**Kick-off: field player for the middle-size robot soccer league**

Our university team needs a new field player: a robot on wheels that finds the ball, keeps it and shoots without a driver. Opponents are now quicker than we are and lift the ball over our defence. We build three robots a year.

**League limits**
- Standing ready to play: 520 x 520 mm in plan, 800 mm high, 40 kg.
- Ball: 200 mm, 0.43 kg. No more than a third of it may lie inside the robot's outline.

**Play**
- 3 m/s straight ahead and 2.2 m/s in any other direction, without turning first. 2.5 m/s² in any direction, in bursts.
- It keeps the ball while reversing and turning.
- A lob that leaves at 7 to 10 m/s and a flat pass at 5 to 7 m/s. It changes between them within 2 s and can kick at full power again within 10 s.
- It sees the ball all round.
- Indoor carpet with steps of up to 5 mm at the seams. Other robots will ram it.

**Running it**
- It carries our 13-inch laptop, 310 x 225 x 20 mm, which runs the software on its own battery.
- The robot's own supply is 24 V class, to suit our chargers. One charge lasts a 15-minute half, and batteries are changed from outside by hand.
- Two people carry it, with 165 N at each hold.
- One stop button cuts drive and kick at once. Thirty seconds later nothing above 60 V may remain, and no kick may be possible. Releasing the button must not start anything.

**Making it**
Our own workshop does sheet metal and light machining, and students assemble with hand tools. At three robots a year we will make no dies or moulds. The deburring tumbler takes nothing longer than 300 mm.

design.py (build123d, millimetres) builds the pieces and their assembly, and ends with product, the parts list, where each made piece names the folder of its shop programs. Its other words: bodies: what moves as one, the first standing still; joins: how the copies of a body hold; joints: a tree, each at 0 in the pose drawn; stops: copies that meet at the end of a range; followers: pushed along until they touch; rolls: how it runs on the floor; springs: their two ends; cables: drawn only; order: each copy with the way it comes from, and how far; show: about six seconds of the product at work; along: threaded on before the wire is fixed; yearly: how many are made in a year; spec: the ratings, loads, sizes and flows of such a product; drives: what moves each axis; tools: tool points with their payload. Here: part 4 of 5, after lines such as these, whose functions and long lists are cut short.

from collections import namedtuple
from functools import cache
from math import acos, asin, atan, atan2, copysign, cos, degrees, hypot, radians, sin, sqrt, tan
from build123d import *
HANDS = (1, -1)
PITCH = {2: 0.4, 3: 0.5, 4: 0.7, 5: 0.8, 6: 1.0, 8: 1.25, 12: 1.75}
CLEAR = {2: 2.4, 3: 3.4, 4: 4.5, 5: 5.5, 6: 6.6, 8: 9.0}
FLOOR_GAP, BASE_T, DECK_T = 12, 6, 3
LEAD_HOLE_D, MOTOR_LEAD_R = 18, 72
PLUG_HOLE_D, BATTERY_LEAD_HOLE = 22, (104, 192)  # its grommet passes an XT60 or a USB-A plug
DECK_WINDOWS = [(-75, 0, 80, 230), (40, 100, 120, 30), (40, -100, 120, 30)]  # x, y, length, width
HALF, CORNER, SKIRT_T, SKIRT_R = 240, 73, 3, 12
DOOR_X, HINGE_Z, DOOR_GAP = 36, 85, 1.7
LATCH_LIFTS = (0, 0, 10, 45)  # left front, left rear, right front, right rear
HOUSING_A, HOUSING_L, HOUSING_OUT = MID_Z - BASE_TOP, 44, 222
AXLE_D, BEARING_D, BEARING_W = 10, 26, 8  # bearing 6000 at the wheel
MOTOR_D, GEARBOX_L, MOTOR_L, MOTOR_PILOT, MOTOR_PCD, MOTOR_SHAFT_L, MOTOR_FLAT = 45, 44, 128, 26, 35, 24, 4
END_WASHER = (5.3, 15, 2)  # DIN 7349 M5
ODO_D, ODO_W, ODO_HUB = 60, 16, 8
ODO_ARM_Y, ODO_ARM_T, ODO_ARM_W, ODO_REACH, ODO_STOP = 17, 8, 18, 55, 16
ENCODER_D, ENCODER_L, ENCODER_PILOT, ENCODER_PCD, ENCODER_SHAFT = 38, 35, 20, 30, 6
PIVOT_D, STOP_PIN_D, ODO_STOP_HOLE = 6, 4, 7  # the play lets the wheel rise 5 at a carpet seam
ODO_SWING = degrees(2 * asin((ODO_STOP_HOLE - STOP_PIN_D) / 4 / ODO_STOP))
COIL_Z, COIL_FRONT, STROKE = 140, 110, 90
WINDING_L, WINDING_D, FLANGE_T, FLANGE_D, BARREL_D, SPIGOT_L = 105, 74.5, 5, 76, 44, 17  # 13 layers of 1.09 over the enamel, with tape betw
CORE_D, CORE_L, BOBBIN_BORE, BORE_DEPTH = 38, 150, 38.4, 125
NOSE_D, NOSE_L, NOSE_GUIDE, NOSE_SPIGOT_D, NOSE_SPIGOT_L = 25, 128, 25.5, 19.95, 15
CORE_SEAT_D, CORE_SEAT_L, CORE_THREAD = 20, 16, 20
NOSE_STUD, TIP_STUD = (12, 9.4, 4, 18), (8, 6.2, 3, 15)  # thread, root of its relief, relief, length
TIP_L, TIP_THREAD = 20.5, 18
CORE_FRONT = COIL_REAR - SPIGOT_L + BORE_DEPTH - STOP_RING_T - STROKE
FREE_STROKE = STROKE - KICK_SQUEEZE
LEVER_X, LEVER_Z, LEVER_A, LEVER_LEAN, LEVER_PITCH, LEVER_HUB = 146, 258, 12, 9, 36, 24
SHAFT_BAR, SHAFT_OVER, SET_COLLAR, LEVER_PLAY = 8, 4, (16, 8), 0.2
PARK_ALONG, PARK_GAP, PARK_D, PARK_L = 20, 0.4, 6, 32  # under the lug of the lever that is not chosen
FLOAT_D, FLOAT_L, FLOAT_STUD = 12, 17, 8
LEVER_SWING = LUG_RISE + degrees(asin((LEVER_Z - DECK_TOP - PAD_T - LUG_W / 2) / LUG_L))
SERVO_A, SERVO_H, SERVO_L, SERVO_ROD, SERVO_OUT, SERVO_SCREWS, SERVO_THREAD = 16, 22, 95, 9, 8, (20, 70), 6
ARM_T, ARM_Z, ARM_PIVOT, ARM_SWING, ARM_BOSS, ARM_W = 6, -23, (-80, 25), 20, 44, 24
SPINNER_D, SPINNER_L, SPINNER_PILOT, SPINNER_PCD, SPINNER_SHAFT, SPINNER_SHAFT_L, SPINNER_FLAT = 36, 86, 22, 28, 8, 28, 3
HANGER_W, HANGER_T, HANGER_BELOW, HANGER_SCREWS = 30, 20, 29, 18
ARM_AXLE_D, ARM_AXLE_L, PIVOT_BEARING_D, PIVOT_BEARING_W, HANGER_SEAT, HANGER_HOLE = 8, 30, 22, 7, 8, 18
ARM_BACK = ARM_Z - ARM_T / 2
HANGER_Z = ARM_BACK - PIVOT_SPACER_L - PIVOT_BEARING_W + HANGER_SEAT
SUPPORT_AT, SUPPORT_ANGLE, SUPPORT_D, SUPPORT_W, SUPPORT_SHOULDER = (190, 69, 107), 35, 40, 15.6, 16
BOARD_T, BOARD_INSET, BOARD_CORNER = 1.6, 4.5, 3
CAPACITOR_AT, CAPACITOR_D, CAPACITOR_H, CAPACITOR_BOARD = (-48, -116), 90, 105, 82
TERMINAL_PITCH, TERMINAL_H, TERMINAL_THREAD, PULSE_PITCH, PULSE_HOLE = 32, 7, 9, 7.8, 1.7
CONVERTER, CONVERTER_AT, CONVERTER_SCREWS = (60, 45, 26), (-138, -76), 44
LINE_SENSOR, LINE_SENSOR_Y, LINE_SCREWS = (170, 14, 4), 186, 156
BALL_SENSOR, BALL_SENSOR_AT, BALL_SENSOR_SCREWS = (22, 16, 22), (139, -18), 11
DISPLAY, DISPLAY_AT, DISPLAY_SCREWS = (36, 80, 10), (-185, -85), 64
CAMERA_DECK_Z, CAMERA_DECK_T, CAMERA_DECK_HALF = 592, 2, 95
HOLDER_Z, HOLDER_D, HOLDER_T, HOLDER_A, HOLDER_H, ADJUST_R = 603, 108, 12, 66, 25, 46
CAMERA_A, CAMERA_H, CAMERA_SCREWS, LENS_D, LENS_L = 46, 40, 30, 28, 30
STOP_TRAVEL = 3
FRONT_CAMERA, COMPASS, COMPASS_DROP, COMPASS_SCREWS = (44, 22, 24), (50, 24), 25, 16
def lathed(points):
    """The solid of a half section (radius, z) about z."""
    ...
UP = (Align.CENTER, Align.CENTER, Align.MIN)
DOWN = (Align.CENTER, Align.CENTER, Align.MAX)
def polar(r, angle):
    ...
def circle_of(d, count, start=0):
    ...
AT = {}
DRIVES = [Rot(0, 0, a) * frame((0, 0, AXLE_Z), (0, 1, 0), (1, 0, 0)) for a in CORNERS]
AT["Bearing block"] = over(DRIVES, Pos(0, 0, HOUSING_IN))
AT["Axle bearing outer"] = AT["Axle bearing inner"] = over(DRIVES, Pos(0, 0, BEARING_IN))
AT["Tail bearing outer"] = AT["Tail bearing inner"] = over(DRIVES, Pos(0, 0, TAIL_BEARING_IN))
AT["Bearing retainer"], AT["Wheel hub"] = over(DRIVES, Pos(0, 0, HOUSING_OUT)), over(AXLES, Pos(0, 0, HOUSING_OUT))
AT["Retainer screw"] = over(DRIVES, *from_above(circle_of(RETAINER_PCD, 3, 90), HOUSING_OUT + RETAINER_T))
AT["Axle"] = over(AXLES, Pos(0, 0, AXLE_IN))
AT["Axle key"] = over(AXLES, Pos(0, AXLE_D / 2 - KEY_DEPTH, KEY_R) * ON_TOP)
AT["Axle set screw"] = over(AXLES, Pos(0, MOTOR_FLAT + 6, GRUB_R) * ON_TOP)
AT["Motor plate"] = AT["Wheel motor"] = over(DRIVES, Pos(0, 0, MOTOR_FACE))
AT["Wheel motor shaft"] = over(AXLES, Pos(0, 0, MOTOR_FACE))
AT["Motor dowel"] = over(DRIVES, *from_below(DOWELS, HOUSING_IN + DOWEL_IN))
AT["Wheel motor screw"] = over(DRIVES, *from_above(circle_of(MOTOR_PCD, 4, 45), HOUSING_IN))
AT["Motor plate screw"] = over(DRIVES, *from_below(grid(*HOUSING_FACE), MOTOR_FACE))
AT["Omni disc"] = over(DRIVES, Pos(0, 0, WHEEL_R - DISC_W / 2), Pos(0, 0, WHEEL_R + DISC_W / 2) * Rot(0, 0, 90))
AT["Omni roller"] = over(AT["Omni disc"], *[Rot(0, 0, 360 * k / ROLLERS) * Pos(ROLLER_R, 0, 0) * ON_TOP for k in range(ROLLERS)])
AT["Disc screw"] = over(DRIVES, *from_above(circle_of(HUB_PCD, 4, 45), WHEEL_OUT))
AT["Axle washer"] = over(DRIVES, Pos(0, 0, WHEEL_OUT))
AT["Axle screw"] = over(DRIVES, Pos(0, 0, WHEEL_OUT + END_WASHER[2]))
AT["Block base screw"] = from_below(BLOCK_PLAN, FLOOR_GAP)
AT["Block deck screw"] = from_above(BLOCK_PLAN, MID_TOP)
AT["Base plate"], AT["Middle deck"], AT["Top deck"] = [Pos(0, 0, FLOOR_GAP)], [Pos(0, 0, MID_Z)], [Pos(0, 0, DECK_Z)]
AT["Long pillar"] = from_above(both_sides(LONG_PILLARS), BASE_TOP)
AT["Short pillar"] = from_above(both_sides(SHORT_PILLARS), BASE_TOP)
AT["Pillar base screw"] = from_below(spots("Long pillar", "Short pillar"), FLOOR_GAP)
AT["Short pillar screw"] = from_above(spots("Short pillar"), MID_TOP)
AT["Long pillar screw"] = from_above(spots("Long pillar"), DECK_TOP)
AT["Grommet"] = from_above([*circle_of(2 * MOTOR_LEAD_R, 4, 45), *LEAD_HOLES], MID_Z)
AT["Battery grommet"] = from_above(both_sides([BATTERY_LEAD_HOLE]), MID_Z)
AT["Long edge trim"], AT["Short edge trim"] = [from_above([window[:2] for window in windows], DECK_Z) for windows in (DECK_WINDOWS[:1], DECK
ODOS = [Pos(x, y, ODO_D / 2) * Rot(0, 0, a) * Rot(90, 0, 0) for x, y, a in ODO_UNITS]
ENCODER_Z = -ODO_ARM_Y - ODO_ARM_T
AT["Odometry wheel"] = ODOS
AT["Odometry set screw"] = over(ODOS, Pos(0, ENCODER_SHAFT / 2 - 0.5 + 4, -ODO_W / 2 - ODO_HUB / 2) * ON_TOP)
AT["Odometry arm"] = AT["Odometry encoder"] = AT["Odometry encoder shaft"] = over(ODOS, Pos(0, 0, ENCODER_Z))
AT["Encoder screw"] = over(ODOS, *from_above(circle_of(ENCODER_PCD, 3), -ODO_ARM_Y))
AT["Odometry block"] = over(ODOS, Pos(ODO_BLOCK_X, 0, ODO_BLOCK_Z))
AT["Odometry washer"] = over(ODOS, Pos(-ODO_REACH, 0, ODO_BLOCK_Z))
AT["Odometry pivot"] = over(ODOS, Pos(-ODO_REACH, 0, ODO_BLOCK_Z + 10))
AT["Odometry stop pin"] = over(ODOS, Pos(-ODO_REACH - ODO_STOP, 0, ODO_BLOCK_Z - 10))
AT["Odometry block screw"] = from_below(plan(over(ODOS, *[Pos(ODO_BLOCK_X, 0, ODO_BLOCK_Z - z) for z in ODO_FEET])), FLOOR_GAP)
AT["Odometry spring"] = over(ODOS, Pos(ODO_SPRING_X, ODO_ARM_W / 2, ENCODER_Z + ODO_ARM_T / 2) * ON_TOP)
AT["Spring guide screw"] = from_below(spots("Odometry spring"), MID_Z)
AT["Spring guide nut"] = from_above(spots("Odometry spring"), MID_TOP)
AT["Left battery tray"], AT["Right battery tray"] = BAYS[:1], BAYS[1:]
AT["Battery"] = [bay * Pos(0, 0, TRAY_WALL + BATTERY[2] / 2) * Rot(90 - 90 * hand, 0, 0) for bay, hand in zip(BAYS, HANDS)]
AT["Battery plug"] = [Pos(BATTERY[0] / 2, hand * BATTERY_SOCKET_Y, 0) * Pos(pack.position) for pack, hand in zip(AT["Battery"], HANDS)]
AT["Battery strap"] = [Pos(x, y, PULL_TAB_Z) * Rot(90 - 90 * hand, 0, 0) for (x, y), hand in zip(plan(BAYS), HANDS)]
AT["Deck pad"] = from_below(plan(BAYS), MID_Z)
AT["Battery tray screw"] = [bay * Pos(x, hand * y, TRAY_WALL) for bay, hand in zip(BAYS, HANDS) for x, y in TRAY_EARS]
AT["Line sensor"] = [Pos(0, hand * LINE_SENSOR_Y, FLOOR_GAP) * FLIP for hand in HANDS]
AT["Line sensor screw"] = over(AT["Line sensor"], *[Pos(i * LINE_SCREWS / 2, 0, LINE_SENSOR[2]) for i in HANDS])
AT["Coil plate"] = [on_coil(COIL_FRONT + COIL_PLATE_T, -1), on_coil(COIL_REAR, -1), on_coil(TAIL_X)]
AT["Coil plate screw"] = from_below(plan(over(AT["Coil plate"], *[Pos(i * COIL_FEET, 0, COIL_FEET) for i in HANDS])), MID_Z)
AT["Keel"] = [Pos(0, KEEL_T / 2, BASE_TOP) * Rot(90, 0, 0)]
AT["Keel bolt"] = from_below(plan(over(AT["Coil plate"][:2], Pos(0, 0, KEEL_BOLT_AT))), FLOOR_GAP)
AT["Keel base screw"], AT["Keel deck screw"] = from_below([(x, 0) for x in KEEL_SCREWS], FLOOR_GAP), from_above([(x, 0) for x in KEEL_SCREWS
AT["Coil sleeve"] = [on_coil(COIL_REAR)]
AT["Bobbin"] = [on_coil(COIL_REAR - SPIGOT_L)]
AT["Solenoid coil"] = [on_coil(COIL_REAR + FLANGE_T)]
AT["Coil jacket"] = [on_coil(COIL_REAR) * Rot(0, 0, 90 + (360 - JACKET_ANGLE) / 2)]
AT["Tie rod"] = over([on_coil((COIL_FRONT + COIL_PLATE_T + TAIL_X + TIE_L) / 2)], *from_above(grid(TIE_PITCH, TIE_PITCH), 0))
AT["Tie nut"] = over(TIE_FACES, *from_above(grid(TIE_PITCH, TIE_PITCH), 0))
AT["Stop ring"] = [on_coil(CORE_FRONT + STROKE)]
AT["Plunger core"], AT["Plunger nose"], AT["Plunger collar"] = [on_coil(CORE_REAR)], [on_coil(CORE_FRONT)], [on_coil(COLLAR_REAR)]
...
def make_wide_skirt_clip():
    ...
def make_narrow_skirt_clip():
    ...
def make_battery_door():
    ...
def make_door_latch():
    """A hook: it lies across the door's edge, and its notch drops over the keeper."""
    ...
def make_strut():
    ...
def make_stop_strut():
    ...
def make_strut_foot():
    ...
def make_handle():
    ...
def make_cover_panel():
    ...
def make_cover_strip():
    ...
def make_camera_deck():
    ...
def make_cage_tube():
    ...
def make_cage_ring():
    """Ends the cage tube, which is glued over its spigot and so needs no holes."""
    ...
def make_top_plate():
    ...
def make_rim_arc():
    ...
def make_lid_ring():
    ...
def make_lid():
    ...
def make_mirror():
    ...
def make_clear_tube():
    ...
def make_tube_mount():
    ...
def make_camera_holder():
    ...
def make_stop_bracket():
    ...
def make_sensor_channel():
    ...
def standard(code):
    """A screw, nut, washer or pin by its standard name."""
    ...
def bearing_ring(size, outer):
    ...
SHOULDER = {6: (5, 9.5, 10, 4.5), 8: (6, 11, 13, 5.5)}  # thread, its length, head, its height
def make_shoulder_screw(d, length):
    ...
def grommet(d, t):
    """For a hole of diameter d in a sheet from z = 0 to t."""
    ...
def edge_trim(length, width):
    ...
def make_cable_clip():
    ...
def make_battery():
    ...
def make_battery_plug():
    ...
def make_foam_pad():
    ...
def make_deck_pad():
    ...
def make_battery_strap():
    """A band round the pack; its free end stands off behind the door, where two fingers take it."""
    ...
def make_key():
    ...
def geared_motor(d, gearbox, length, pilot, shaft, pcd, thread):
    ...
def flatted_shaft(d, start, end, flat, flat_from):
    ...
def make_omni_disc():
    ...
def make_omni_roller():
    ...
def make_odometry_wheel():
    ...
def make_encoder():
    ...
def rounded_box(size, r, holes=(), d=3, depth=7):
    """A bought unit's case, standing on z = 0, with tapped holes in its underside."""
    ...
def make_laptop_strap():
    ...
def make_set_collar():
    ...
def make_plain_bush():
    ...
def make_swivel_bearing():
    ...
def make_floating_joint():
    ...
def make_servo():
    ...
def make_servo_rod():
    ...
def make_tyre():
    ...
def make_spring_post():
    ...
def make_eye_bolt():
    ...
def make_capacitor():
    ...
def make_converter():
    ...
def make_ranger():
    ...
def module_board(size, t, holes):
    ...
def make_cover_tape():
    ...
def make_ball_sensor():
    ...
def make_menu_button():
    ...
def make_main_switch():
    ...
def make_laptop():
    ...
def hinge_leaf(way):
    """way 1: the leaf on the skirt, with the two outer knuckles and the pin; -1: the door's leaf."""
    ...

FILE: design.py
def make_camera():
    with BuildPart() as camera:
        add(rounded_box((CAMERA_A, CAMERA_A, CAMERA_H), 2, CAMERA_HOLES))
        chamfer(camera.faces().sort_by(Axis.Z)[-1].edges(), 1)
        with Locations((0, 0, CAMERA_H)):
            Cylinder(LENS_D / 2, LENS_L, align=UP)
        with Locations((0, 0, CAMERA_H + 3)):
            Cylinder(LENS_D / 2 + 1.5, 5, align=UP)
        with Locations((0, 0, CAMERA_H + LENS_L)):
            Hole(LENS_D / 2 - 3, 2)
    return camera.part


def make_front_camera():
    with BuildPart() as camera:
        add(rounded_box(FRONT_CAMERA, 3, FRONT_CAMERA_HOLES))
        with Locations(Pos(-FRONT_CAMERA[0] / 2, 0, FRONT_CAMERA[2] / 2) * Rot(0, -90, 0)):
            Cylinder(7, 10, align=UP)
    return camera.part


def make_compass_spacer():
    with BuildPart() as spacer:
        with BuildSketch():
            RegularPolygon(5.5 / 2, 6, major_radius=False)
        extrude(amount=COMPASS_DROP)
        Cylinder(3 / 2, 5, align=DOWN)
        with Locations((0, 0, COMPASS_DROP)):
            Hole(3 / 2, 7)
    return spacer.part


def make_stop_switch():
    with BuildPart() as switch:
        add(lathed([(0, -30), (7, -30), (7, -12), (8, -12), (8, 0), (9.5, 0), (9.5, 3), (8, 3), (8, 11), (5.05, 11), (5.05, 2), (0, 2)]))
        with Locations(*[(i * 4, 0, -30) for i in HANDS]):
            Box(0.8, 3, 6, align=DOWN)
    return switch.part


def make_stop_button():
    head = 11 + STOP_TRAVEL
    with BuildPart() as button:
        add(lathed([(0, 2.2 + STOP_TRAVEL), (5, 2.2 + STOP_TRAVEL), (5, head), (12, head), (12, head + 7), (0, head + 7)]))
        fillet(button.edges().sort_by(Axis.Z)[-1], 4)
    return button.part


def panel_nut(d):
    with BuildPart() as ring:
        with BuildSketch():
            RegularPolygon((d + 3) / 2, 6, major_radius=False)
            Circle(d / 2, mode=Mode.SUBTRACT)
        extrude(amount=3)
    return ring.part


# ---------------------------------------------------------------- assembly

STANDARD = {
    "Retainer screw": "ISO7380 M3x8", "Axle set screw": "ISO4026 M5x6", "Wheel motor screw": "ISO7380 M4x12", "Motor plate screw": "ISO4762 M4x16",
    "Disc screw": "ISO4762 M4x45", "Axle screw": "ISO4762 M5x12", "Block base screw": "ISO7380 M5x16", "Block deck screw": "ISO7380 M5x12",
    "Pillar base screw": "ISO7380 M5x16", "Short pillar screw": "ISO7380 M5x12", "Long pillar screw": "ISO7380 M5x12", "Odometry set screw": "ISO4026 M3x4",
    "Encoder screw": "ISO7380 M3x12", "Odometry washer": "NYLON M6", "Odometry stop pin": "ISO2338 4x20", "Odometry block screw": "ISO7380 M4x16",
    "Spring guide screw": "ISO4762 M6x10", "Spring guide nut": "ISO10511 M6", "Battery tray screw": "ISO7380 M4x8", "Line sensor screw": "ISO7380 M3x8",
    "Coil plate screw": "ISO4762 M5x8", "Tie rod": "ROD M5x320", "Tie nut": "ISO10511 M5", "Collar screw": "ISO7380 M8x25", "Lever bracket screw": "ISO7380 M5x12",
    "Collar set screw": "ISO4026 M4x4", "Servo screw": "ISO7380 M3x20", "Rim set screw": "ISO4026 M5x16", "Dribbler motor screw": "ISO7380 M3x12",
    "Pivot washer": "ISO7089 M6", "Pivot nut": "ISO10511 M6", "Dribbler stop pin": "ISO2338 6x24", "Hanger screw": "ISO7380 M4x12", "Eye bolt nut": "ISO10511 M4",
    "Roller nut": "ISO10511 M5", "Roller bracket screw": "ISO7380 M4x12", "Roller bracket nut": "ISO10511 M4", "Board screw": "ISO7380 M3x6",
    "Board standoff": "STANDOFF M3x10", "Controller screw": "ISO7380 M3x6", "Controller standoff": "STANDOFF M3x10", "Guard screw": "ISO4762 M3x40",
    "Case screw": "ISO4762 M3x10", "Converter screw": "ISO7380 M3x8", "Ball sensor screw": "ISO7380 M3x8", "Ranger screw": "ISO7045 M2x4",
    "Ranger bracket screw": "ISO7380 M3x6", "Display screw": "ISO7380 M3x8", "Tray screw": "ISO7380 M3x5", "Tray leg screw": "ISO7380 M3x6",
    "Skirt screw": "ISO10642 M3x12", "Low block screw": "ISO7380 M4x16", "High block screw": "ISO7380 M4x12", "Clip skirt screw": "ISO7380 M3x6",
    "Clip deck screw": "ISO7380 M3x6", "Hinge screw": "ISO7380 M3x8", "Hinge nut": "ISO10511 M3", "Door screw": "ISO7380 M3x8", "Door nut": "ISO10511 M3",
    "Latch washer": "DIN137 M3", "Latch screw": "ISO7380 M3x10", "Latch nut": "ISO10511 M3", "Foot screw": "ISO4762 M4x12", "Strut screw": "ISO7380 M4x20",
    "Gusset screw": "ISO7380 M3x8", "Handle screw": "ISO7380 M5x12", "Stop bracket screw": "ISO7380 M3x8", "Cage foot screw": "ISO4762 M3x10",
    "Cage head screw": "ISO4762 M3x12", "Lid screw": "ISO10642 M3x12", "Rim screw": "ISO7380 M3x12", "Mirror needle": "ISO2338 2x40",
    "Lens screw": "ISO7380 M3x10", "Tube screw": "ISO7380 M3x4", "Camera screw": "ISO7380 M3x16", "Adjusting screw": "ISO4762 M4x30", "Adjusting nut": "CLINCH M4",
    "Channel screw": "ISO7380 M3x5", "Front camera screw": "ISO7380 M3x8", "Compass screw": "ISO7380 M3x6", "Motor dowel": "ISO2338 4x12",
    "Keel bolt": "ISO4762 M6x80", "Keel base screw": "ISO7380 M5x16", "Keel deck screw": "ISO7380 M5x12", "Park pin": f"ISO2338 {PARK_D}x{PARK_L}", "Anchor nut": "ISO10511 M4",
    "Rest screw": "ISO7380 M3x8", "Keeper screw": "ISO4762 M3x5", "Terminal screw": "ISO7380 M5x8", "Lever pillar screw": "ISO4762 M5x40", "Lever pillar foot screw": "ISO7380 M5x12",
}


def copies(name, piece=None):
    piece = piece or standard(STANDARD[name])
    return [place * piece for place in AT[name]]


if __name__ == "__main__":
    assembly = Compound(children=[
        *copies("Base plate", make_base_plate()),  # Base plate
        *copies("Middle deck", make_middle_deck()),  # Middle deck
        *copies("Top deck", make_top_deck()),  # Top deck
        *copies("Long pillar", make_long_pillar()),  # Long pillar
        *copies("Short pillar", make_short_pillar()),  # Short pillar
        *copies("Lever pillar", make_lever_pillar()),  # Lever pillar
        *copies("Bearing block", make_bearing_block()),  # Bearing block
        *copies("Motor plate", make_motor_plate()),  # Motor plate
        *copies("Bearing retainer", make_bearing_retainer()),  # Bearing retainer
        *copies("Axle", make_axle()),  # Axle
        *copies("Wheel hub", make_wheel_hub()),  # Wheel hub
        *copies("Odometry arm", make_odometry_arm()),  # Odometry arm
        *copies("Odometry block", make_odometry_block()),  # Odometry block
        *copies("Odometry spring", make_odometry_spring()),  # Odometry spring
        *copies("Left battery tray", make_left_battery_tray()),  # Left battery tray
        *copies("Right battery tray", make_right_battery_tray()),  # Right battery tray
        *copies("Coil plate", make_coil_plate()),  # Coil plate
        *copies("Keel", make_keel()),  # Keel
        *copies("Bobbin", make_bobbin()),  # Bobbin
        *copies("Coil jacket", make_coil_jacket()),  # Coil jacket
        *copies("Coil sleeve", make_coil_sleeve()),  # Coil sleeve
        *copies("Stop ring", make_stop_ring()),  # Stop ring
        *copies("Kick buffer", make_kick_buffer()),  # Kick buffer
        *copies("Tail buffer", make_tail_buffer()),  # Tail buffer
        *copies("Plunger core", make_plunger_core()),  # Plunger core
        *copies("Plunger nose", make_plunger_nose()),  # Plunger nose
        *copies("Plunger tip", make_plunger_tip()),  # Plunger tip
        *copies("Plunger collar", make_plunger_collar()),  # Plunger collar
        *copies("Return spring", make_return_spring()),  # Return spring
        *copies("Lob lever", make_lob_lever()),  # Lob lever
        *copies("Flat lever", make_flat_lever()),  # Flat lever
        *copies("Lever bracket", make_lever_bracket()),  # Lever bracket
        *copies("Lever shaft", make_lever_shaft()),  # Lever shaft
        *copies("Lever spacer", make_lever_spacer()),  # Lever spacer
        *copies("Lever pad", make_lever_pad()),  # Lever pad

        *copies("Lever rest", make_lever_rest()),  # Lever rest
        *copies("Lever spring", make_lever_spring()),  # Lever spring
        *copies("Servo seat", make_servo_seat()),  # Servo seat
        *copies("Dribbler arm", make_dribbler_arm()),  # Dribbler arm
        *copies("Dribbler hanger", make_dribbler_hanger()),  # Dribbler hanger
        *copies("Pivot spacer", make_pivot_spacer()),  # Pivot spacer
        *copies("Dribbler rim", make_dribbler_rim()),  # Dribbler rim
        *copies("Dribbler spring", make_dribbler_spring()),  # Dribbler spring
        *copies("Ball roller", make_ball_roller()),  # Ball roller
        *copies("Roller bracket", make_roller_bracket()),  # Roller bracket
        *copies("Driver board", make_driver_board()),  # Driver board
        *copies("Power board", make_power_board()),  # Power board
        *copies("Firing board", make_firing_board()),  # Firing board
        *copies("Controller board", make_controller_board()),  # Controller board
        *copies("Capacitor board", make_capacitor_board()),  # Capacitor board
        *copies("Capacitor case", make_capacitor_case()),  # Capacitor case
        *copies("Firing guard", make_firing_guard()),  # Firing guard
        *copies("Firing tray", make_firing_tray()),  # Firing tray
        *copies("Ranger bracket", make_ranger_bracket()),  # Ranger bracket
        *copies("Laptop tray", make_laptop_tray()),  # Laptop tray
        *copies("Short tray leg", make_short_tray_leg()),  # Short tray leg
        *copies("Long tray leg", make_long_tray_leg()),  # Long tray leg
        *copies("Left corner skirt", make_left_corner_skirt()),  # Left corner skirt
        *copies("Right corner skirt", make_right_corner_skirt()),  # Right corner skirt
        *copies("Left side skirt", make_left_side_skirt()),  # Left side skirt
        *copies("Right side skirt", make_right_side_skirt()),  # Right side skirt
        *copies("Rear skirt", make_rear_skirt()),  # Rear skirt
        *copies("Skirt block", make_skirt_block()),  # Skirt block
        *copies("Wide skirt clip", make_wide_skirt_clip()),  # Wide skirt clip
        *copies("Narrow skirt clip", make_narrow_skirt_clip()),  # Narrow skirt clip
        *copies("Battery door", make_battery_door()),  # Battery door
        *copies("Door latch", make_door_latch()),  # Door latch
        *copies("Strut", make_strut()),  # Strut
        *copies("Stop strut", make_stop_strut()),  # Stop strut
        *copies("Strut foot", make_strut_foot()),  # Strut foot
        *copies("Handle", make_handle()),  # Handle
        *copies("Cover panel", make_cover_panel()),  # Cover panel
        *copies("Cover strip", make_cover_strip()),  # Cover strip
        *copies("Camera deck", make_camera_deck()),  # Camera deck
        *copies("Cage tube", make_cage_tube()),  # Cage tube
        *copies("Cage ring", make_cage_ring()),  # Cage ring
        *copies("Top plate", make_top_plate()),  # Top plate
        *copies("Rim arc", make_rim_arc()),  # Rim arc
        *copies("Lid ring", make_lid_ring()),  # Lid ring
        *copies("Lid", make_lid()),  # Lid
        *copies("Mirror", make_mirror()),  # Mirror
        *copies("Clear tube", make_clear_tube()),  # Clear tube
        *copies("Tube mount", make_tube_mount()),  # Tube mount
        *copies("Camera holder", make_camera_holder()),  # Camera holder
        *copies("Stop bracket", make_stop_bracket()),  # Stop bracket
        *copies("Sensor channel", make_sensor_channel()),  # Sensor channel
        *copies("Wheel motor", geared_motor(MOTOR_D, GEARBOX_L, MOTOR_L, MOTOR_PILOT, AXLE_D, MOTOR_PCD, 4)),  # Wheel motor
        *copies("Wheel motor shaft", flatted_shaft(AXLE_D, -9.8, MOTOR_SHAFT_L, MOTOR_FLAT, 8)),  # Wheel motor shaft
        *copies("Axle bearing outer", bearing_ring("6000", True)),  # Axle bearing outer
        *copies("Axle bearing inner", bearing_ring("6000", False)),  # Axle bearing inner
        *copies("Tail bearing outer", bearing_ring("6803", True)),  # Tail bearing outer
        *copies("Tail bearing inner", bearing_ring("6803", False)),  # Tail bearing inner
        *copies("Axle key", make_key()),  # Axle key
        *copies("Axle washer", flat_ring(END_WASHER[1], END_WASHER[0], END_WASHER[2])),  # Axle washer
        *copies("Omni disc", make_omni_disc()),  # Omni disc
        *copies("Omni roller", make_omni_roller()),  # Omni roller
        *copies("Odometry wheel", make_odometry_wheel()),  # Odometry wheel
        *copies("Odometry encoder", make_encoder()),  # Odometry encoder
        *copies("Odometry encoder shaft", flatted_shaft(ENCODER_SHAFT, -9.8, 25, ENCODER_SHAFT / 2 - 0.5, 8)),  # Odometry encoder shaft
        *copies("Odometry pivot", make_shoulder_screw(PIVOT_D, 10)),  # Odometry pivot
        *copies("Battery", make_battery()),  # Battery
        *copies("Battery plug", make_battery_plug()),  # Battery plug
        *copies("Battery strap", make_battery_strap()),  # Battery strap
        *copies("Deck pad", make_deck_pad()),  # Deck pad
        *copies("Door pad", make_foam_pad()),  # Door pad
        *copies("Grommet", grommet(LEAD_HOLE_D, DECK_T)),  # Grommet
        *copies("Battery grommet", grommet(PLUG_HOLE_D, DECK_T)),  # Battery grommet
        *copies("Camera grommet", grommet(PLUG_HOLE_D, CAMERA_DECK_T)),  # Camera grommet
        *copies("Long edge trim", edge_trim(*DECK_WINDOWS[0][2:])),  # Long edge trim
        *copies("Short edge trim", edge_trim(*DECK_WINDOWS[1][2:])),  # Short edge trim
        *copies("Cable clip", make_cable_clip()),  # Cable clip
        *copies("Line sensor", module_board(LINE_SENSOR[:2], LINE_SENSOR[2], [(i * LINE_SCREWS / 2, 0) for i in HANDS])),  # Line sensor
        *copies("Solenoid coil", flat_ring(WINDING_D, BARREL_D, WINDING_L)),  # Solenoid coil
        *copies("Plain bush", make_plain_bush()),  # Plain bush
        *copies("Swivel bearing", make_swivel_bearing()),  # Swivel bearing
        *copies("Floating joint", make_floating_joint()),  # Floating joint
        *copies("Lever eye", make_eye_bolt()),  # Lever eye
        *copies("Anchor eye", make_eye_bolt()),  # Anchor eye
        *copies("Set collar", make_set_collar()),  # Set collar
        *copies("Selector servo", make_servo()),  # Selector servo
        *copies("Selector servo rod", make_servo_rod()),  # Selector servo rod
        *copies("Dribbler motor", geared_motor(SPINNER_D, 27, SPINNER_L, SPINNER_PILOT, SPINNER_SHAFT, SPINNER_PCD, 3)),  # Dribbler motor
        *copies("Dribbler motor shaft", flatted_shaft(SPINNER_SHAFT, -9.8, SPINNER_SHAFT_L, SPINNER_FLAT, 10)),  # Dribbler motor shaft
        *copies("Dribbler tyre", make_tyre()),  # Dribbler tyre
        *copies("Pivot bearing outer", bearing_ring("608", True)),  # Pivot bearing outer
        *copies("Pivot bearing inner", bearing_ring("608", False)),  # Pivot bearing inner
        *copies("Dribbler pivot", make_shoulder_screw(ARM_AXLE_D, ARM_AXLE_L)),  # Dribbler pivot
        *copies("Spring post", make_spring_post()),  # Spring post
        *copies("Eye bolt", make_eye_bolt()),  # Eye bolt
        *copies("Roller axle", make_shoulder_screw(PIVOT_D, SUPPORT_SHOULDER)),  # Roller axle
        *copies("Capacitor", make_capacitor()),  # Capacitor
        *copies("Step-up converter", make_converter()),  # Step-up converter
        *copies("Ball sensor", make_ball_sensor()),  # Ball sensor
        *copies("Ultrasonic ranger", make_ranger()),  # Ultrasonic ranger
        *copies("Display", rounded_box(DISPLAY, 3, [(0, i * DISPLAY_SCREWS / 2) for i in HANDS])),  # Display
        *copies("Menu button", make_menu_button()),  # Menu button
        *copies("Menu button nut", panel_nut(12)),  # Menu button nut
        *copies("Start button", make_menu_button()),  # Start button
        *copies("Start button nut", panel_nut(12)),  # Start button nut
        *copies("Main switch", make_main_switch()),  # Main switch
        *copies("Laptop", make_laptop()),  # Laptop
        *copies("Laptop strap", make_laptop_strap()),  # Laptop strap
        *copies("Cover tape", make_cover_tape()),  # Cover tape
        *copies("Hinge fixed leaf", hinge_leaf(1)),  # Hinge fixed leaf
        *copies("Hinge door leaf", hinge_leaf(-1)),  # Hinge door leaf
        *copies("Camera", make_camera()),  # Camera
        *copies("Adjusting bush", flat_ring(12, CLEAR[4], HOLDER_Z - CAMERA_DECK_Z)),  # Adjusting bush
        *copies("Front camera", make_front_camera()),  # Front camera
        *copies("Compass spacer", make_compass_spacer()),  # Compass spacer
        *copies("Heading sensor", module_board(COMPASS, BOARD_T, [(i * COMPASS_SCREWS / 2, 0) for i in HANDS])),  # Heading sensor
        *copies("Stop switch", make_stop_switch()),  # Stop switch
        *copies("Stop button", make_stop_button()),  # Stop button
        *copies("Stop switch nut", panel_nut(16)),  # Stop switch nut
        *copies("Retainer screw"),  # Retainer screw
        *copies("Axle set screw"),  # Axle set screw
        *copies("Wheel motor screw"),  # Wheel motor screw
        *copies("Motor plate screw"),  # Motor plate screw
        *copies("Motor dowel"),  # Motor dowel
        *copies("Disc screw"),  # Disc screw
        *copies("Axle screw"),  # Axle screw
        *copies("Block base screw"),  # Block base screw
        *copies("Block deck screw"),  # Block deck screw
        *copies("Pillar base screw"),  # Pillar base screw
        *copies("Short pillar screw"),  # Short pillar screw
        *copies("Long pillar screw"),  # Long pillar screw
        *copies("Odometry set screw"),  # Odometry set screw
        *copies("Encoder screw"),  # Encoder screw
        *copies("Odometry washer"),  # Odometry washer
        *copies("Odometry stop pin"),  # Odometry stop pin
        *copies("Odometry block screw"),  # Odometry block screw
        *copies("Spring guide screw"),  # Spring guide screw
        *copies("Spring guide nut"),  # Spring guide nut
        *copies("Battery tray screw"),  # Battery tray screw
        *copies("Line sensor screw"),  # Line sensor screw
        *copies("Coil plate screw"),  # Coil plate screw
        *copies("Keel bolt"),  # Keel bolt
        *copies("Keel base screw"),  # Keel base screw
        *copies("Keel deck screw"),  # Keel deck screw
        *copies("Tie rod"),  # Tie rod
        *copies("Tie nut"),  # Tie nut
        *copies("Collar screw"),  # Collar screw
        *copies("Lever bracket screw"),  # Lever bracket screw
        *copies("Lever pillar screw"),  # Lever pillar screw
        *copies("Lever pillar foot screw"),  # Lever pillar foot screw
        *copies("Park pin"),  # Park pin
        *copies("Anchor nut"),  # Anchor nut
        *copies("Rest screw"),  # Rest screw
        *copies("Collar set screw"),  # Collar set screw
        *copies("Servo screw"),  # Servo screw
        *copies("Rim set screw"),  # Rim set screw
        *copies("Dribbler motor screw"),  # Dribbler motor screw
        *copies("Pivot washer"),  # Pivot washer
        *copies("Pivot nut"),  # Pivot nut
        *copies("Dribbler stop pin"),  # Dribbler stop pin
        *copies("Hanger screw"),  # Hanger screw
        *copies("Eye bolt nut"),  # Eye bolt nut
        *copies("Roller nut"),  # Roller nut
        *copies("Roller bracket screw"),  # Roller bracket screw
        *copies("Roller bracket nut"),  # Roller bracket nut
        *copies("Board screw"),  # Board screw
        *copies("Board standoff"),  # Board standoff
        *copies("Controller screw"),  # Controller screw
        *copies("Controller standoff"),  # Controller standoff
        *copies("Guard screw"),  # Guard screw
        *copies("Terminal screw"),  # Terminal screw
        *copies("Case screw"),  # Case screw
        *copies("Converter screw"),  # Converter screw
        *copies("Ball sensor screw"),  # Ball sensor screw
        *copies("Ranger screw"),  # Ranger screw
        *copies("Ranger bracket screw"),  # Ranger bracket screw
        *copies("Display screw"),  # Display screw
        *copies("Tray screw"),  # Tray screw
        *copies("Tray leg screw"),  # Tray leg screw
        *copies("Skirt screw"),  # Skirt screw
        *copies("Low block screw"),  # Low block screw
        *copies("High block screw"),  # High block screw
        *copies("Clip skirt screw"),  # Clip skirt screw
        *copies("Clip deck screw"),  # Clip deck screw
        *copies("Hinge screw"),  # Hinge screw
        *copies("Hinge nut"),  # Hinge nut
        *copies("Door screw"),  # Door screw
        *copies("Door nut"),  # Door nut
        *copies("Latch washer"),  # Latch washer
        *copies("Latch screw"),  # Latch screw
        *copies("Latch nut"),  # Latch nut
        *copies("Keeper screw"),  # Keeper screw
        *copies("Foot screw"),  # Foot screw
        *copies("Strut screw"),  # Strut screw
        *copies("Gusset screw"),  # Gusset screw
        *copies("Handle screw"),  # Handle screw
        *copies("Stop bracket screw"),  # Stop bracket screw
        *copies("Cage foot screw"),  # Cage foot screw
        *copies("Cage head screw"),  # Cage head screw
        *copies("Lid screw"),  # Lid screw
        *copies("Rim screw"),  # Rim screw
        *copies("Mirror needle"),  # Mirror needle
        *copies("Lens screw"),  # Lens screw
        *copies("Tube screw"),  # Tube screw
        *copies("Camera screw"),  # Camera screw
        *copies("Adjusting screw"),  # Adjusting screw
        *copies("Adjusting nut"),  # Adjusting nut
        *copies("Channel screw"),  # Channel screw
        *copies("Front camera screw"),  # Front camera screw
        *copies("Compass screw"),  # Compass screw
    ])


# ---------------------------------------------------------------- product

BAR, SHEET, IRON, ACETAL = "aluminium 6061-T6", "aluminium 5052-H32", "mild steel S235", "acetal (POM)"
BUFFER = "rubber"  # cast polyurethane tube of 85 Shore A
BARE, BLACK, GREY = "aluminium", "#1d1e20 paint", "#38383e paint"
MADE = {
    "Base plate": (BAR, BLACK), "Middle deck": (SHEET, BLACK), "Top deck": (SHEET, BLACK), "Long pillar": (BAR, BLACK), "Short pillar": (BAR, BLACK),
    "Bearing block": (BAR, BLACK), "Motor plate": (BAR, BLACK), "Bearing retainer": (SHEET, BARE), "Axle": ("steel C45", "blackened steel"), "Wheel hub": (BAR, BARE),
    "Odometry arm": (BAR, BARE), "Odometry block": (BAR, BARE), "Odometry spring": ("spring steel", "steel"), "Left battery tray": ("PETG", "black plastic"),
    "Right battery tray": ("PETG", "black plastic"), "Coil plate": (IRON, "zinc steel"), "Bobbin": (ACETAL, "white plastic"), "Coil jacket": (IRON, BLACK),
    "Stop ring": ("rubber", "black rubber"), "Kick buffer": (BUFFER, "black rubber"), "Tail buffer": (BUFFER, "black rubber"), "Plunger core": (IRON, "zinc steel"),
    "Plunger nose": ("aluminium 7075-T6", BARE), "Plunger collar": (BAR, BARE), "Return spring": ("spring steel", "steel"), "Lob lever": ("aluminium 7075-T6", BARE),
    "Flat lever": ("aluminium 7075-T6", BARE), "Lever bracket": (BAR, BLACK), "Lever shaft": ("alloy steel 42CrMo4", "blackened steel"),
    "Lever spacer": (ACETAL, "black plastic"), "Lever pad": ("rubber", "black rubber"), "Servo seat": (BAR, BLACK), "Dribbler arm": (BAR, BLACK),
    "Dribbler hanger": (BAR, BLACK), "Pivot spacer": ("steel C45", "blackened steel"), "Dribbler rim": (BAR, BARE), "Dribbler spring": ("spring steel", "steel"),
    "Ball roller": (ACETAL, "dark grey plastic"), "Roller bracket": (SHEET, BLACK), "Driver board": ("FR4", "green"), "Power board": ("FR4", "green"),
    "Firing board": ("FR4", "green"), "Controller board": ("FR4", "blue"), "Capacitor case": ("PETG", "clear"), "Firing guard": ("PETG", "clear"),
    "Ranger bracket": (SHEET, BLACK), "Laptop tray": (SHEET, BLACK), "Short tray leg": (SHEET, BLACK), "Long tray leg": (SHEET, BLACK),
    "Left corner skirt": (SHEET, BLACK), "Right corner skirt": (SHEET, BLACK), "Left side skirt": (SHEET, BLACK), "Right side skirt": (SHEET, BLACK),
    "Rear skirt": (SHEET, BLACK), "Skirt block": (BAR, BARE), "Wide skirt clip": (SHEET, GREY), "Narrow skirt clip": (SHEET, GREY), "Battery door": (SHEET, BLACK),
    "Door latch": (SHEET, GREY), "Strut": (BAR, BLACK), "Stop strut": (BAR, BLACK), "Strut foot": (BAR, BLACK), "Handle": ("steel S355", BLACK), "Cover panel": (SHEET, GREY),
    "Cover strip": (SHEET, "#c24fb6 paint"), "Camera deck": (SHEET, BLACK), "Cage tube": ("polycarbonate", "clear"), "Cage ring": (BAR, BLACK), "Top plate": (BAR, BLACK), "Rim arc": (BAR, BLACK),
    "Lid ring": ("acrylic", "black plastic"), "Lid": (SHEET, GREY), "Mirror": (BAR, "chrome"), "Clear tube": ("acrylic", "clear"), "Tube mount": (BAR, BLACK),
    "Camera holder": ("PETG", "black plastic"), "Stop bracket": (IRON, "zinc steel"), "Sensor channel": (SHEET, BLACK), "Keel": (BAR, BARE),
    "Coil sleeve": ("PETG", "black plastic"), "Plunger tip": ("steel C45", "blackened steel"), "Lever rest": (ACETAL, "black plastic"), "Lever spring": ("spring steel", "steel"),
    "Capacitor board": ("FR4", "green"), "Firing tray": ("PETG", "black plastic"), "Lever pillar": (BAR, BLACK),
}


def tapped(d, points, depth, z=0.0):
    return [{"male": False, "d": d, "pitch": PITCH[d], "from": [x, y, z], "to": [x, y, z + depth]} for x, y in points]


def stud(d, start, end, pitch=None):
    return [{"male": True, "d": d, "pitch": pitch or PITCH[d], "from": [0, 0, start], "to": [0, 0, end]}]


def radial_thread(d, z, inner, outer):
    return [{"male": False, "d": d, "pitch": PITCH[d], "from": [0, outer, z], "to": [0, inner, z]}]


def bought(name, finish, grams, material=None, threads=None, **more):
    return {"bought": name, "finish": finish, "grams": grams, **({"material": material} if material else {}), **({"threads": threads} if threads else {}), **more}


def shoulder_screw(d, length):
    thread, threaded, *_ = SHOULDER[d]
    return bought(f"shoulder screw {d}x{length} M{thread}, 12.9", "blackened steel", round(d * d * (18 + length) / 160, 1), "steel", stud(thread, -length, -length - threaded))


WHEEL_MOTOR = "DC gear motor PG45 24 V 60 W, 19.2:1, with Hall encoder"
DRIBBLER_MOTOR = "DC gear motor PG36 24 V 35 W, 5.2:1, with Hall encoder"
OMNI = "omni wheel disc 100 mm with ten rollers"
ENCODER = "optical rotary encoder 38 mm, 400 lines, 5 V"
SERVO = "linear servo 12 V, 36 mm stroke, 20 N"
HINGE = "butt hinge 56 x 28"
STOP_UNIT = "emergency stop switch 16 mm, latching, 1 NC, 24 V 3 A"
UNITS = {
    "Wheel motor": bought(WHEEL_MOTOR, "zinc steel", 860, threads=tapped(4, circle_of(MOTOR_PCD, 4, 45), -8)),
    "Wheel motor shaft": bought(WHEEL_MOTOR, "steel", 20),
    "Axle bearing outer": {"bought": "BEARING 6000"}, "Axle bearing inner": {"bought": "BEARING 6000"},
    "Tail bearing outer": {"bought": "BEARING 6803"}, "Tail bearing inner": {"bought": "BEARING 6803"},
    "Pivot bearing outer": {"bought": "BEARING 608"}, "Pivot bearing inner": {"bought": "BEARING 608"},
    "Axle key": bought("parallel key DIN 6885 A 3x3x16", "steel", 1, "steel"),
    "Axle washer": bought("washer DIN 7349 M5", "zinc steel", 2.4, "steel"),
    "Omni disc": bought(OMNI, "aluminium", 110, "aluminium"),
    "Omni roller": bought(OMNI, "black rubber", 4.5),
    "Odometry wheel": bought("omni wheel 60 mm with 6 mm hub", "dark grey plastic", 55, threads=radial_thread(3, -ODO_W / 2 - ODO_HUB / 2, 3, 7)),
    "Odometry encoder": bought(ENCODER, "black paint", 105, threads=tapped(3, circle_of(ENCODER_PCD, 3), -7)),
    "Odometry encoder shaft": bought(ENCODER, "steel", 7),
    "Odometry pivot": shoulder_screw(PIVOT_D, 10), "Dribbler pivot": shoulder_screw(ARM_AXLE_D, ARM_AXLE_L), "Roller axle": shoulder_screw(PIVOT_D, SUPPORT_SHOULDER),
    "Battery": bought("lithium polymer battery 6S 22.2 V 3.3 Ah with protection board, thermistor and XT60 socket", "blue plastic", 540),
    "Battery plug": bought("XT60 plug, right-angle", "yellow plastic", 7),
    "Battery strap": bought("hook-and-loop battery strap 16 x 380 with pull tab", "black fabric", 4, "fabric"),
    "Deck pad": bought("self-adhesive foam glide pad 30 x 50 x 10, bevelled, faced with PTFE film", "black foam", 1.5, "foam"),
    "Door pad": bought("self-adhesive foam pad 30 x 30 x 12", "black foam", 1, "foam"),
    "Grommet": bought("rubber grommet for an 18 mm hole in 3 mm sheet", "black rubber", 0.9, "rubber"),
    "Battery grommet": bought("rubber grommet for a 22 mm hole in 3 mm sheet", "black rubber", 1.1, "rubber"),
    "Camera grommet": bought("rubber grommet for a 22 mm hole in 2 mm sheet", "black rubber", 1, "rubber"),
    "Long edge trim": bought("rubber edge trim for 3 mm sheet, 600 long", "black rubber", 10, "rubber"),
    "Short edge trim": bought("rubber edge trim for 3 mm sheet, 280 long", "black rubber", 5, "rubber"),
    "Cable clip": bought("self-adhesive cable clip 24 x 12", "black plastic", 1, "PA6"),
    "Laptop strap": bought("hook-and-loop strap 20 x 750", "black fabric", 14, "fabric"),
    "Cover tape": bought("self-adhesive hook-and-loop tape 20 wide, both halves", "black fabric", 3, "fabric"),
    "Line sensor": bought("reflective line sensor strip 5 V with red lamps", "red plastic", 14),
    # The wire is bought, and the team winds it on the bobbin; the winding is drawn as one bought ring
    "Solenoid coil": bought("solenoid coil, 1210 turns of 1 mm enamelled copper wire, taped between layers and outside, 4.9 ohm, 380 V pulse", "copper", 1580, "copper"),
    "Plain bush": bought("bronze flanged plain bush 8x10x12", "bronze", 3, "bronze"),
    "Swivel bearing": bought("self-aligning polymer spherical bearing 8x16x8, for shafts that turn or slide", "black plastic", 1.1, ACETAL),
    "Floating joint": bought("floating joint M4, male and female", "zinc steel", 12, "steel", stud(4, 0, FLOAT_STUD) + tapped(4, [(0, 0)], FLOAT_STUD + 2, -FLOAT_L)),
    "Set collar": bought("set collar DIN 705 A 8", "blackened steel", 9, "steel", radial_thread(4, SET_COLLAR[1] / 2, 4, 8)),
    "Selector servo": bought(SERVO, "black plastic", 34, threads=[{"male": False, "d": 3, "pitch": 0.5, "from": [0, -SERVO_H / 2, -z], "to": [0, SERVO_THREAD - SERVO_H / 2, -z]}
                                                                  for z in SERVO_SCREWS]),
    "Selector servo rod": bought(SERVO, "aluminium", 8, threads=stud(4, SERVO_OUT, SERVO_OUT + 8)),
    "Dribbler motor": bought(DRIBBLER_MOTOR, "zinc steel", 370, threads=tapped(3, circle_of(SPINNER_PCD, 4, 45), -8)),
    "Dribbler motor shaft": bought(DRIBBLER_MOTOR, "steel", 13),
    "Dribbler tyre": bought("model car tyre 64 x 30", "black rubber", 48, "rubber"),
    "Spring post": bought("spring anchor post M4 x 25", "zinc steel", 6, "steel", stud(4, 0, -ARM_T)),
    **{name: bought("eye bolt M4", "zinc steel", 5, "steel", stud(4, 0, -10)) for name in ("Eye bolt", "Lever eye", "Anchor eye")},
    "Capacitor": bought("electrolytic capacitor 5600 uF 400 V with screw terminals", "black plastic", 850, threads=tapped(5, TERMINALS, -TERMINAL_THREAD, CAPACITOR_H + TERMINAL_H)),
    "Step-up converter": bought("step-up converter 24 V to 380 V 40 W, isolated, current-limited for charging capacitors", "aluminium", 90, threads=tapped(3, [(i * CONVERTER_SCREWS / 2, 0) for i in HANDS], 7)),
    "Ball sensor": bought("time-of-flight distance sensor 5 V in its case", "black plastic", 8, threads=tapped(3, [(i * BALL_SENSOR_SCREWS / 2, 0) for i in HANDS], 7)),
    "Ultrasonic ranger": bought("ultrasonic ranging sensor 5 V, board 46 x 22", "aluminium", 9),
    "Display": bought("character display 16 x 2, 5 V, in its bezel", "#9fb4e8 plastic", 38, threads=tapped(3, [(0, i * DISPLAY_SCREWS / 2) for i in HANDS], 7)),
    "Menu button": bought("push button switch 12 mm, 1 NO", "yellow plastic", 4, threads=stud(12, 0, -10, 0.75)),
    "Start button": bought("push button switch 12 mm, 1 NO, 24 V 1 A", "green plastic", 4, threads=stud(12, 0, -10, 0.75)),
    **{name: bought("panel nut M12 x 0.75", "zinc steel", 1.8, "steel", [{"male": False, "d": 12, "pitch": 0.75, "from": [0, 0, 0], "to": [0, 0, 3]}])
       for name in ("Menu button nut", "Start button nut")},
    "Main switch": {"bought": "SWITCH rocker"},
    "Laptop": bought("laptop 13 inch with its own battery", "#26272b plastic", 1500),
    "Hinge fixed leaf": bought(HINGE, "black paint", 9, "steel"), "Hinge door leaf": bought(HINGE, "black paint", 7, "steel"),
    "Camera": bought("USB camera 5 V with 28 mm lens", "black paint", 130, threads=tapped(3, CAMERA_HOLES, 7)),
    "Adjusting bush": bought("rubber spacer 12 x 4.5 x 13", "black rubber", 1.5, "rubber"),  # drawn as its screw squeezes it, to 11
    "Front camera": bought("USB camera 5 V, wide angle", "black plastic", 30, threads=tapped(3, FRONT_CAMERA_HOLES, 7)),
    "Compass spacer": bought("brass hexagon spacer M3 x 25, male and female", "brass", 5, "brass", stud(3, 0, -5) + tapped(3, [(0, 0)], -7, COMPASS_DROP)),
    "Heading sensor": bought("heading sensor module 5 V, gyro and compass", "grey plastic", 6),
    "Stop switch": bought(STOP_UNIT, "black plastic", 11, threads=stud(16, 0, -12, 1)),
    "Stop button": bought(STOP_UNIT, "#e0402a plastic", 4),
    "Stop switch nut": bought("panel nut M16 x 1", "zinc steel", 2.5, "steel", [{"male": False, "d": 16, "pitch": 1, "from": [0, 0, 0], "to": [0, 0, 3]}]),
}
BLACK_SCREWS = ("Skirt screw", "Clip skirt screw", "Hinge screw", "Door screw", "Strut screw", "Gusset screw", "Lid screw", "Rim screw")
PLANNED_THREADS = {
    "Plunger core": tapped(NOSE_STUD[0], [(0, 0)], -CORE_THREAD, CORE_L - CORE_SEAT_L),
    "Plunger nose": stud(NOSE_STUD[0], -NOSE_SPIGOT_L - NOSE_STUD[2], -NOSE_SPIGOT_L - NOSE_STUD[3]) + tapped(TIP_STUD[0], [(0, 0)], -TIP_THREAD, NOSE_L),
    "Plunger tip": stud(TIP_STUD[0], -TIP_STUD[2], -TIP_STUD[3]),
}

def each(*names, k=0, of=1):
    """The copies of these pieces; with "of", only the k-th of so many equal shares."""
    return [f"{name}-{n + 1}" for name in names for n in range(k * len(AT[name]) // of, (k + 1) * len(AT[name]) // of)]


def place_of(copy):
    name, _, n = copy.rpartition("-")
    return AT[name][int(n) - 1]


def point(place, x=0, y=0, z=0):
    return [round(v, 3) + 0.0 for v in (place * Pos(x, y, z)).position]


def way(place, x=0, y=0, z=1):
    return [round(v, 5) + 0.0 for v in (place * Pos(x, y, z)).position - place.position]


def hinge(name, on, place, axis=(0, 0, 1), **more):
    return {"name": name, "type": "hinge", "on": on, "moves": name, "at": point(place), "axis": way(place, *axis), **more}


def pairs(first, second, how):
    return [[a, b, how] for a, b in zip(each(first), each(second))]


def into(piece, host, how):
    return [[copy, f"{host}-1", how] for copy in each(piece)]


WHEELS = ["front left wheel", "rear left wheel", "rear right wheel", "front right wheel"]
SIDE_NAMES, ODO_NAMES = ("left", "right"), ("forward odometry", "sideways odometry")
BODIES, JOINTS = {"frame": []}, []
for k, name in enumerate(WHEELS):
    BODIES[name] = each("Wheel motor shaft", "Axle", "Axle set screw", "Axle key", "Axle bearing inner", "Tail bearing inner", "Wheel hub", "Omni disc", "Disc screw", "Axle washer", "Axle screw", k=k, of=4)
    JOINTS.append(hinge(name, "frame", DRIVES[k] * Pos(0, 0, HOUSING_OUT - BEARING_W)))
    for n, copy in enumerate(each("Omni roller", k=k, of=4)):
        BODIES[f"{name} roller {n + 1}"] = [copy]
        JOINTS.append(hinge(f"{name} roller {n + 1}", name, place_of(copy)))
for k, name in enumerate(ODO_NAMES):
    BODIES[f"{name} arm"] = each("Odometry arm", "Odometry encoder", "Encoder screw", k=k, of=2)
    BODIES[f"{name} wheel"] = each("Odometry encoder shaft", "Odometry wheel", "Odometry set screw", k=k, of=2)
    # With the robot off the floor the arm drops as far again, to the other side of its stop hole; the range begins at the floor
    JOINTS.append(hinge(f"{name} arm", "frame", ODOS[k] * Pos(-ODO_REACH, 0, ENCODER_Z + ODO_ARM_T / 2), range=[0, ODO_SWING]))
    JOINTS.append(hinge(f"{name} wheel", f"{name} arm", ODOS[k] * Pos(0, 0, ENCODER_Z)))
BODIES["plunger"] = each("Plunger core", "Plunger nose", "Plunger tip", "Plunger collar", "Collar screw")
BODIES["selector"] = each("Selector servo rod", "Floating joint", "Lever shaft", "Lever spacer", "Set collar", "Collar set screw")
BODIES["lob lever"], BODIES["flat lever"] = ["Lob lever-1", "Plain bush-1", "Lever eye-1"], ["Flat lever-1", "Plain bush-2", "Lever eye-2"]
BODIES["stop button"] = ["Stop button-1"]
JOINTS += [
    # The range ends where the collar meets the kick buffer; a hard kick squeezes that by up to 15 more, as far as the stop ring
    {"name": "plunger", "type": "slide", "on": "frame", "moves": "plunger", "at": [CORE_FRONT, 0, COIL_Z], "axis": [1, 0, 0], "range": [0, FREE_STROKE]},
    {"name": "selector", "type": "slide", "on": "frame", "moves": "selector", "at": [LEVER_X, 0, LEVER_Z], "axis": [0, -1, 0], "range": [0, LEVER_PITCH]},
    # Only the lever in front of the plunger can swing: a park pin lies under the other's lug
    hinge("lob lever", "selector", on_shaft(0), range=[0, LEVER_SWING]),
    hinge("flat lever", "selector", on_shaft(LEVER_PITCH), range=[0, LEVER_SWING], after={"selector": LEVER_PITCH}),
    {"name": "stop button", "type": "slide", "on": "frame", "moves": "stop button", "at": point(STOP, z=8), "axis": way(STOP, z=-1), "range": [0, STOP_TRAVEL],
     "holds_by": ["Stop button-1", "Stop switch-1"]},
]
DOOR_OPEN = 180 - 2 * degrees(atan(SKIRT_T / 2 / DOOR_GAP))
LATCH_FREE, LATCH_SWINGS = 100, (322, 169)  # up from the keeper: clear of the door; round to the keeper, or to the clip
for k, (side, hand) in enumerate(zip(SIDE_NAMES, HANDS)):
    BODIES[f"{side} dribbler arm"] = each("Dribbler arm", "Dribbler motor", "Dribbler motor screw", "Dribbler pivot", "Pivot bearing inner", "Pivot spacer", "Pivot washer", "Pivot nut", "Spring post", k=k, of=2)
    BODIES[f"{side} dribbler"] = each("Dribbler motor shaft", "Dribbler rim", "Rim set screw", "Dribbler tyre", k=k, of=2)
    BODIES[f"{side} ball roller"] = each("Ball roller", k=k, of=2)
    BODIES[f"{side} door"] = each("Battery door", "Hinge door leaf", "Door screw", "Door nut", "Door pad", "Keeper screw", k=k, of=2)
    latches = dict(zip((f"{side} front latch", f"{side} rear latch"), LATCH_LIFTS[2 * k :]))
    JOINTS += [
        hinge(f"{side} dribbler arm", "frame", PIVOTS[k] * Pos(0, 0, HANGER_Z - HANGER_T / 2), (0, 0, hand), range=[0, ARM_SWING]),
        hinge(f"{side} dribbler", f"{side} dribbler arm", DRIBBLERS[k] * Pos(0, 0, ARM_BACK), (0, 0, hand)),
        hinge(f"{side} ball roller", "frame", SUPPORTS[k]),
        hinge(f"{side} door", "frame", HINGES[k], (1, 0, 0), range=[0, DOOR_OPEN], holds_by="hand", after={name: LATCH_FREE - lift for name, lift in latches.items()}),
    ]
    for (name, lift), swing, copy, washer in zip(latches.items(), LATCH_SWINGS, each("Door latch", k=k, of=2), each("Latch washer", k=k, of=2)):
        BODIES[name] = [copy]
        JOINTS.append(hinge(name, "frame", place_of(copy), holds_by=[washer, copy], range=[-lift, swing - lift]))


# Order of assembly
def put(name, k=0, of=1, axis=(0, 0, 1), travel=None):
    """Steps that bring a share of a piece's copies in along their own axis; those that come the same way go together."""
    code, steps = STANDARD.get(name, ""), {}
    travel = travel or (float(code.rpartition("x")[2]) + 10 if "x" in code else 30)
    for copy in each(name, k=k, of=of):
        steps.setdefault(tuple(way(place_of(copy), *axis)), []).append(copy)
    return [{"put": copies_, "from": list(side), "travel": travel} for side, copies_ in steps.items()]


def bring(copies_, side, travel):
    return [{"put": copies_, "from": list(side), "travel": travel}]


def group(name, *steps):
    return [{"group": name, "steps": [step for part in steps for step in part]}]


def first(*copies_):
    return [{"put": list(copies_)}]


def wound(name):
    return [{"put": [copy], "in_place": "wound"} for copy in each(name)]


BELOW, ABOVE = (0, 0, -1), (0, 0, 1)


def drive_unit(k):
    share, out = dict(k=k, of=4), way(DRIVES[k])
    discs = [step for n in (2 * k, 2 * k + 1) for step in bring(each("Omni disc", "Omni roller", k=n, of=8), out, 60)]
    return group(
        f"drive {k + 1}", first(*each("Bearing block", **share)), put("Motor dowel", **share),
        group(f"axle {k + 1}", first(*each("Axle", **share)), bring(each("Axle bearing outer", "Axle bearing inner", **share), out, 70),
              bring(each("Tail bearing outer", "Tail bearing inner", **share), way(DRIVES[k], z=-1), 20)),
        bring([f"@axle {k + 1}"], out, 60), put("Bearing retainer", **share, travel=60), put("Retainer screw", **share),
        group(f"motor {k + 1}", first(*each("Wheel motor", "Wheel motor shaft", **share)), put("Motor plate", **share, travel=40), put("Wheel motor screw", **share)),
        bring([f"@motor {k + 1}"], way(DRIVES[k], z=-1), 40), put("Motor plate screw", **share, travel=140), put("Axle set screw", **share, travel=40),
        put("Axle key", **share), put("Wheel hub", **share, travel=60), discs, put("Disc screw", **share), put("Axle washer", **share), put("Axle screw", **share),
    ) + bring([f"@drive {k + 1}"], ABOVE, 120)


def odometry_unit(k):
    share = dict(k=k, of=2)
    return group(
        f"odometry {k + 1}", first(*each("Odometry block", **share)), put("Odometry stop pin", **share), put("Odometry washer", **share),
        group(f"odometry arm {k + 1}", first(*each("Odometry encoder", "Odometry encoder shaft", **share)), put("Odometry arm", **share), put("Encoder screw", **share),
              put("Odometry wheel", **share), put("Odometry set screw", **share)),
        bring([f"@odometry arm {k + 1}"], way(ODOS[k]), 80), put("Odometry pivot", **share, travel=50),
    ) + bring([f"@odometry {k + 1}"], ABOVE, 110)


def dribbler_unit(k):
    share, out = dict(k=k, of=2), way(DRIBBLERS[k])
    rings = list(zip(each("Pivot bearing outer", **share), each("Pivot bearing inner", **share)))
    return group(
        f"dribbler {k + 1}", first(*each("Dribbler hanger", **share)), bring(list(rings[0]), out, 30), put("Pivot spacer", k=3 * k + 1, of=6), bring(list(rings[1]), way(DRIBBLERS[k], z=-1), 30),
        put("Dribbler stop pin", **share), put("Pivot spacer", k=3 * k, of=6, axis=BELOW),
        group(f"dribbler arm {k + 1}", first(*each("Dribbler motor", "Dribbler motor shaft", **share)), bring(each("Dribbler arm", **share), out, 40),
              put("Dribbler motor screw", **share), put("Spring post", **share, travel=90), put("Dribbler rim", **share, travel=40), put("Rim set screw", **share),
              put("Dribbler tyre", **share, travel=40)),
        bring([f"@dribbler arm {k + 1}"], out, 120), put("Dribbler pivot", **share, travel=100),
        put("Pivot spacer", k=3 * k + 2, of=6), put("Pivot washer", **share), put("Pivot nut", **share),
    ) + bring([f"@dribbler {k + 1}"], BELOW, 140)


def roller_unit(k):
    share = dict(k=k, of=2)
    unit = group(f"roller {k + 1}", first(*each("Roller axle", **share)), put("Ball roller", **share), put("Roller bracket", **share, travel=40), put("Roller nut", **share))
    return unit + bring([f"@roller {k + 1}"], ABOVE, 130)


def ranger_unit(k):
    share = dict(k=k, of=2)
    return group(f"ranger {k + 1}", first(*each("Ranger bracket", **share)), put("Ultrasonic ranger", **share), put("Ranger screw", **share)) + bring([f"@ranger {k + 1}"], ABOVE, 160)


def side_skirt(k):
    share, name = dict(k=k, of=2), SIDE_NAMES[k].capitalize()
    out, inward = way(HINGES[k], z=-1), way(HINGES[k])
    return group(
        f"side {k + 1}", first(f"{name} side skirt-1"),
        group(f"door {k + 1}", first(*each("Hinge fixed leaf", "Hinge door leaf", **share)), bring(each("Battery door", **share), out, 20), put("Door screw", **share), put("Door nut", **share)),
        bring([f"@door {k + 1}"], inward, 70), put("Hinge screw", **share), put("Hinge nut", **share), put("Door pad", **share), *latch(2 * k + 1),
    ) + bring([f"@side {k + 1}"], out, 90)


def latch(n):
    return [bring([f"Door latch-{n + 1}"], way(LATCH_PIVOTS[n]), 30), *[put(name, k=n, of=4) for name in ("Latch washer", "Latch screw", "Latch nut")]]


def corner_skirt(k):
    name = SIDE_NAMES[k].capitalize()
    return group(
        f"corner {k + 1}", first(f"{name} corner skirt-1"), *latch(2 * k),
    ) + bring([f"@corner {k + 1}"], (*polar(1, HANDS[k] * 58), 0), 140)


SOLENOID = group(
    "solenoid", first("Bobbin-1"), wound("Solenoid coil"), put("Stop ring", axis=BELOW, travel=140), put("Coil sleeve", axis=BELOW, travel=150), put("Coil jacket", travel=130),
    bring(["Coil plate-1"], (1, 0, 0), 50), bring(["Coil plate-2"], (-1, 0, 0), 60), put("Tie rod"), put("Tie nut", k=0, of=4), put("Tie nut", k=1, of=4, travel=200),
    put("Kick buffer", travel=200), put("Return spring", axis=BELOW, travel=200), put("Tie nut", k=2, of=4, axis=BELOW),
    group("plunger", first("Plunger core-1"), put("Plunger nose", travel=45), put("Plunger tip"), put("Plunger collar", axis=BELOW), put("Collar screw")), bring(["@plunger"], (-1, 0, 0), 380),
    group("tail stop", first("Coil plate-3"), bring(["Tail buffer-1"], (1, 0, 0), 40)), bring(["@tail stop"], (-1, 0, 0), 70), put("Tie nut", k=3, of=4),
)
MIDDLE = group(
    "middle deck", first("Middle deck-1"), put("Board standoff", axis=BELOW), put("Spring guide screw"), put("Spring guide nut"), put("Eye bolt"), put("Eye bolt nut"),
    put("Grommet"), put("Battery grommet"), put("Deck pad"), bring(["Keel-1"], BELOW, 30), put("Keel deck screw"),
    SOLENOID, bring(["@solenoid"], ABOVE, 110),
    put("Coil plate screw"), put("Ball sensor", axis=(1, 0, 0), travel=110), put("Ball sensor screw"), roller_unit(0), roller_unit(1), put("Roller bracket screw"), put("Roller bracket nut"),
    group("store", first("Capacitor-1"), put("Capacitor board"), put("Terminal screw")), bring(["@store"], ABOVE, 110),
    put("Capacitor case", travel=140), put("Case screw", travel=140), put("Step-up converter", travel=130), put("Converter screw"),
    put("Driver board", travel=130), put("Power board", travel=130), put("Firing tray", travel=130), put("Firing board", travel=130), put("Board screw"),
    put("Firing guard", travel=130), put("Guard screw"), ranger_unit(0), ranger_unit(1), put("Ranger bracket screw"),
    put("Lever pillar", travel=160), put("Lever pillar foot screw"),
)
LEFT, RIGHT = (0, 1, 0), (0, -1, 0)
LEVER_SET = group(  # each part is slid onto the shaft; the brackets find their line on it before they are screwed down
    "lever set", first("Lever shaft-1"), bring(["Lever spacer-1"], RIGHT, 110),
    *[group(name, first(f"{name.capitalize()}-1"), put("Plain bush", k=n, of=2, axis=BELOW)) + bring([f"@{name}"], side, 90) for n, (name, side) in enumerate((("lob lever", RIGHT), ("flat lever", LEFT)))],
    bring(["Set collar-1"], LEFT, 70), bring(["Set collar-2"], RIGHT, 70), put("Collar set screw", travel=20),
    *[group(f"bracket {n + 1}", first(f"Lever bracket-{n + 1}"), put("Swivel bearing", k=n, of=2), put("Park pin", k=n, of=2)) + bring([f"@bracket {n + 1}"], side, 90)
      for n, side in enumerate((LEFT, RIGHT))],
    put("Floating joint", axis=BELOW),
)
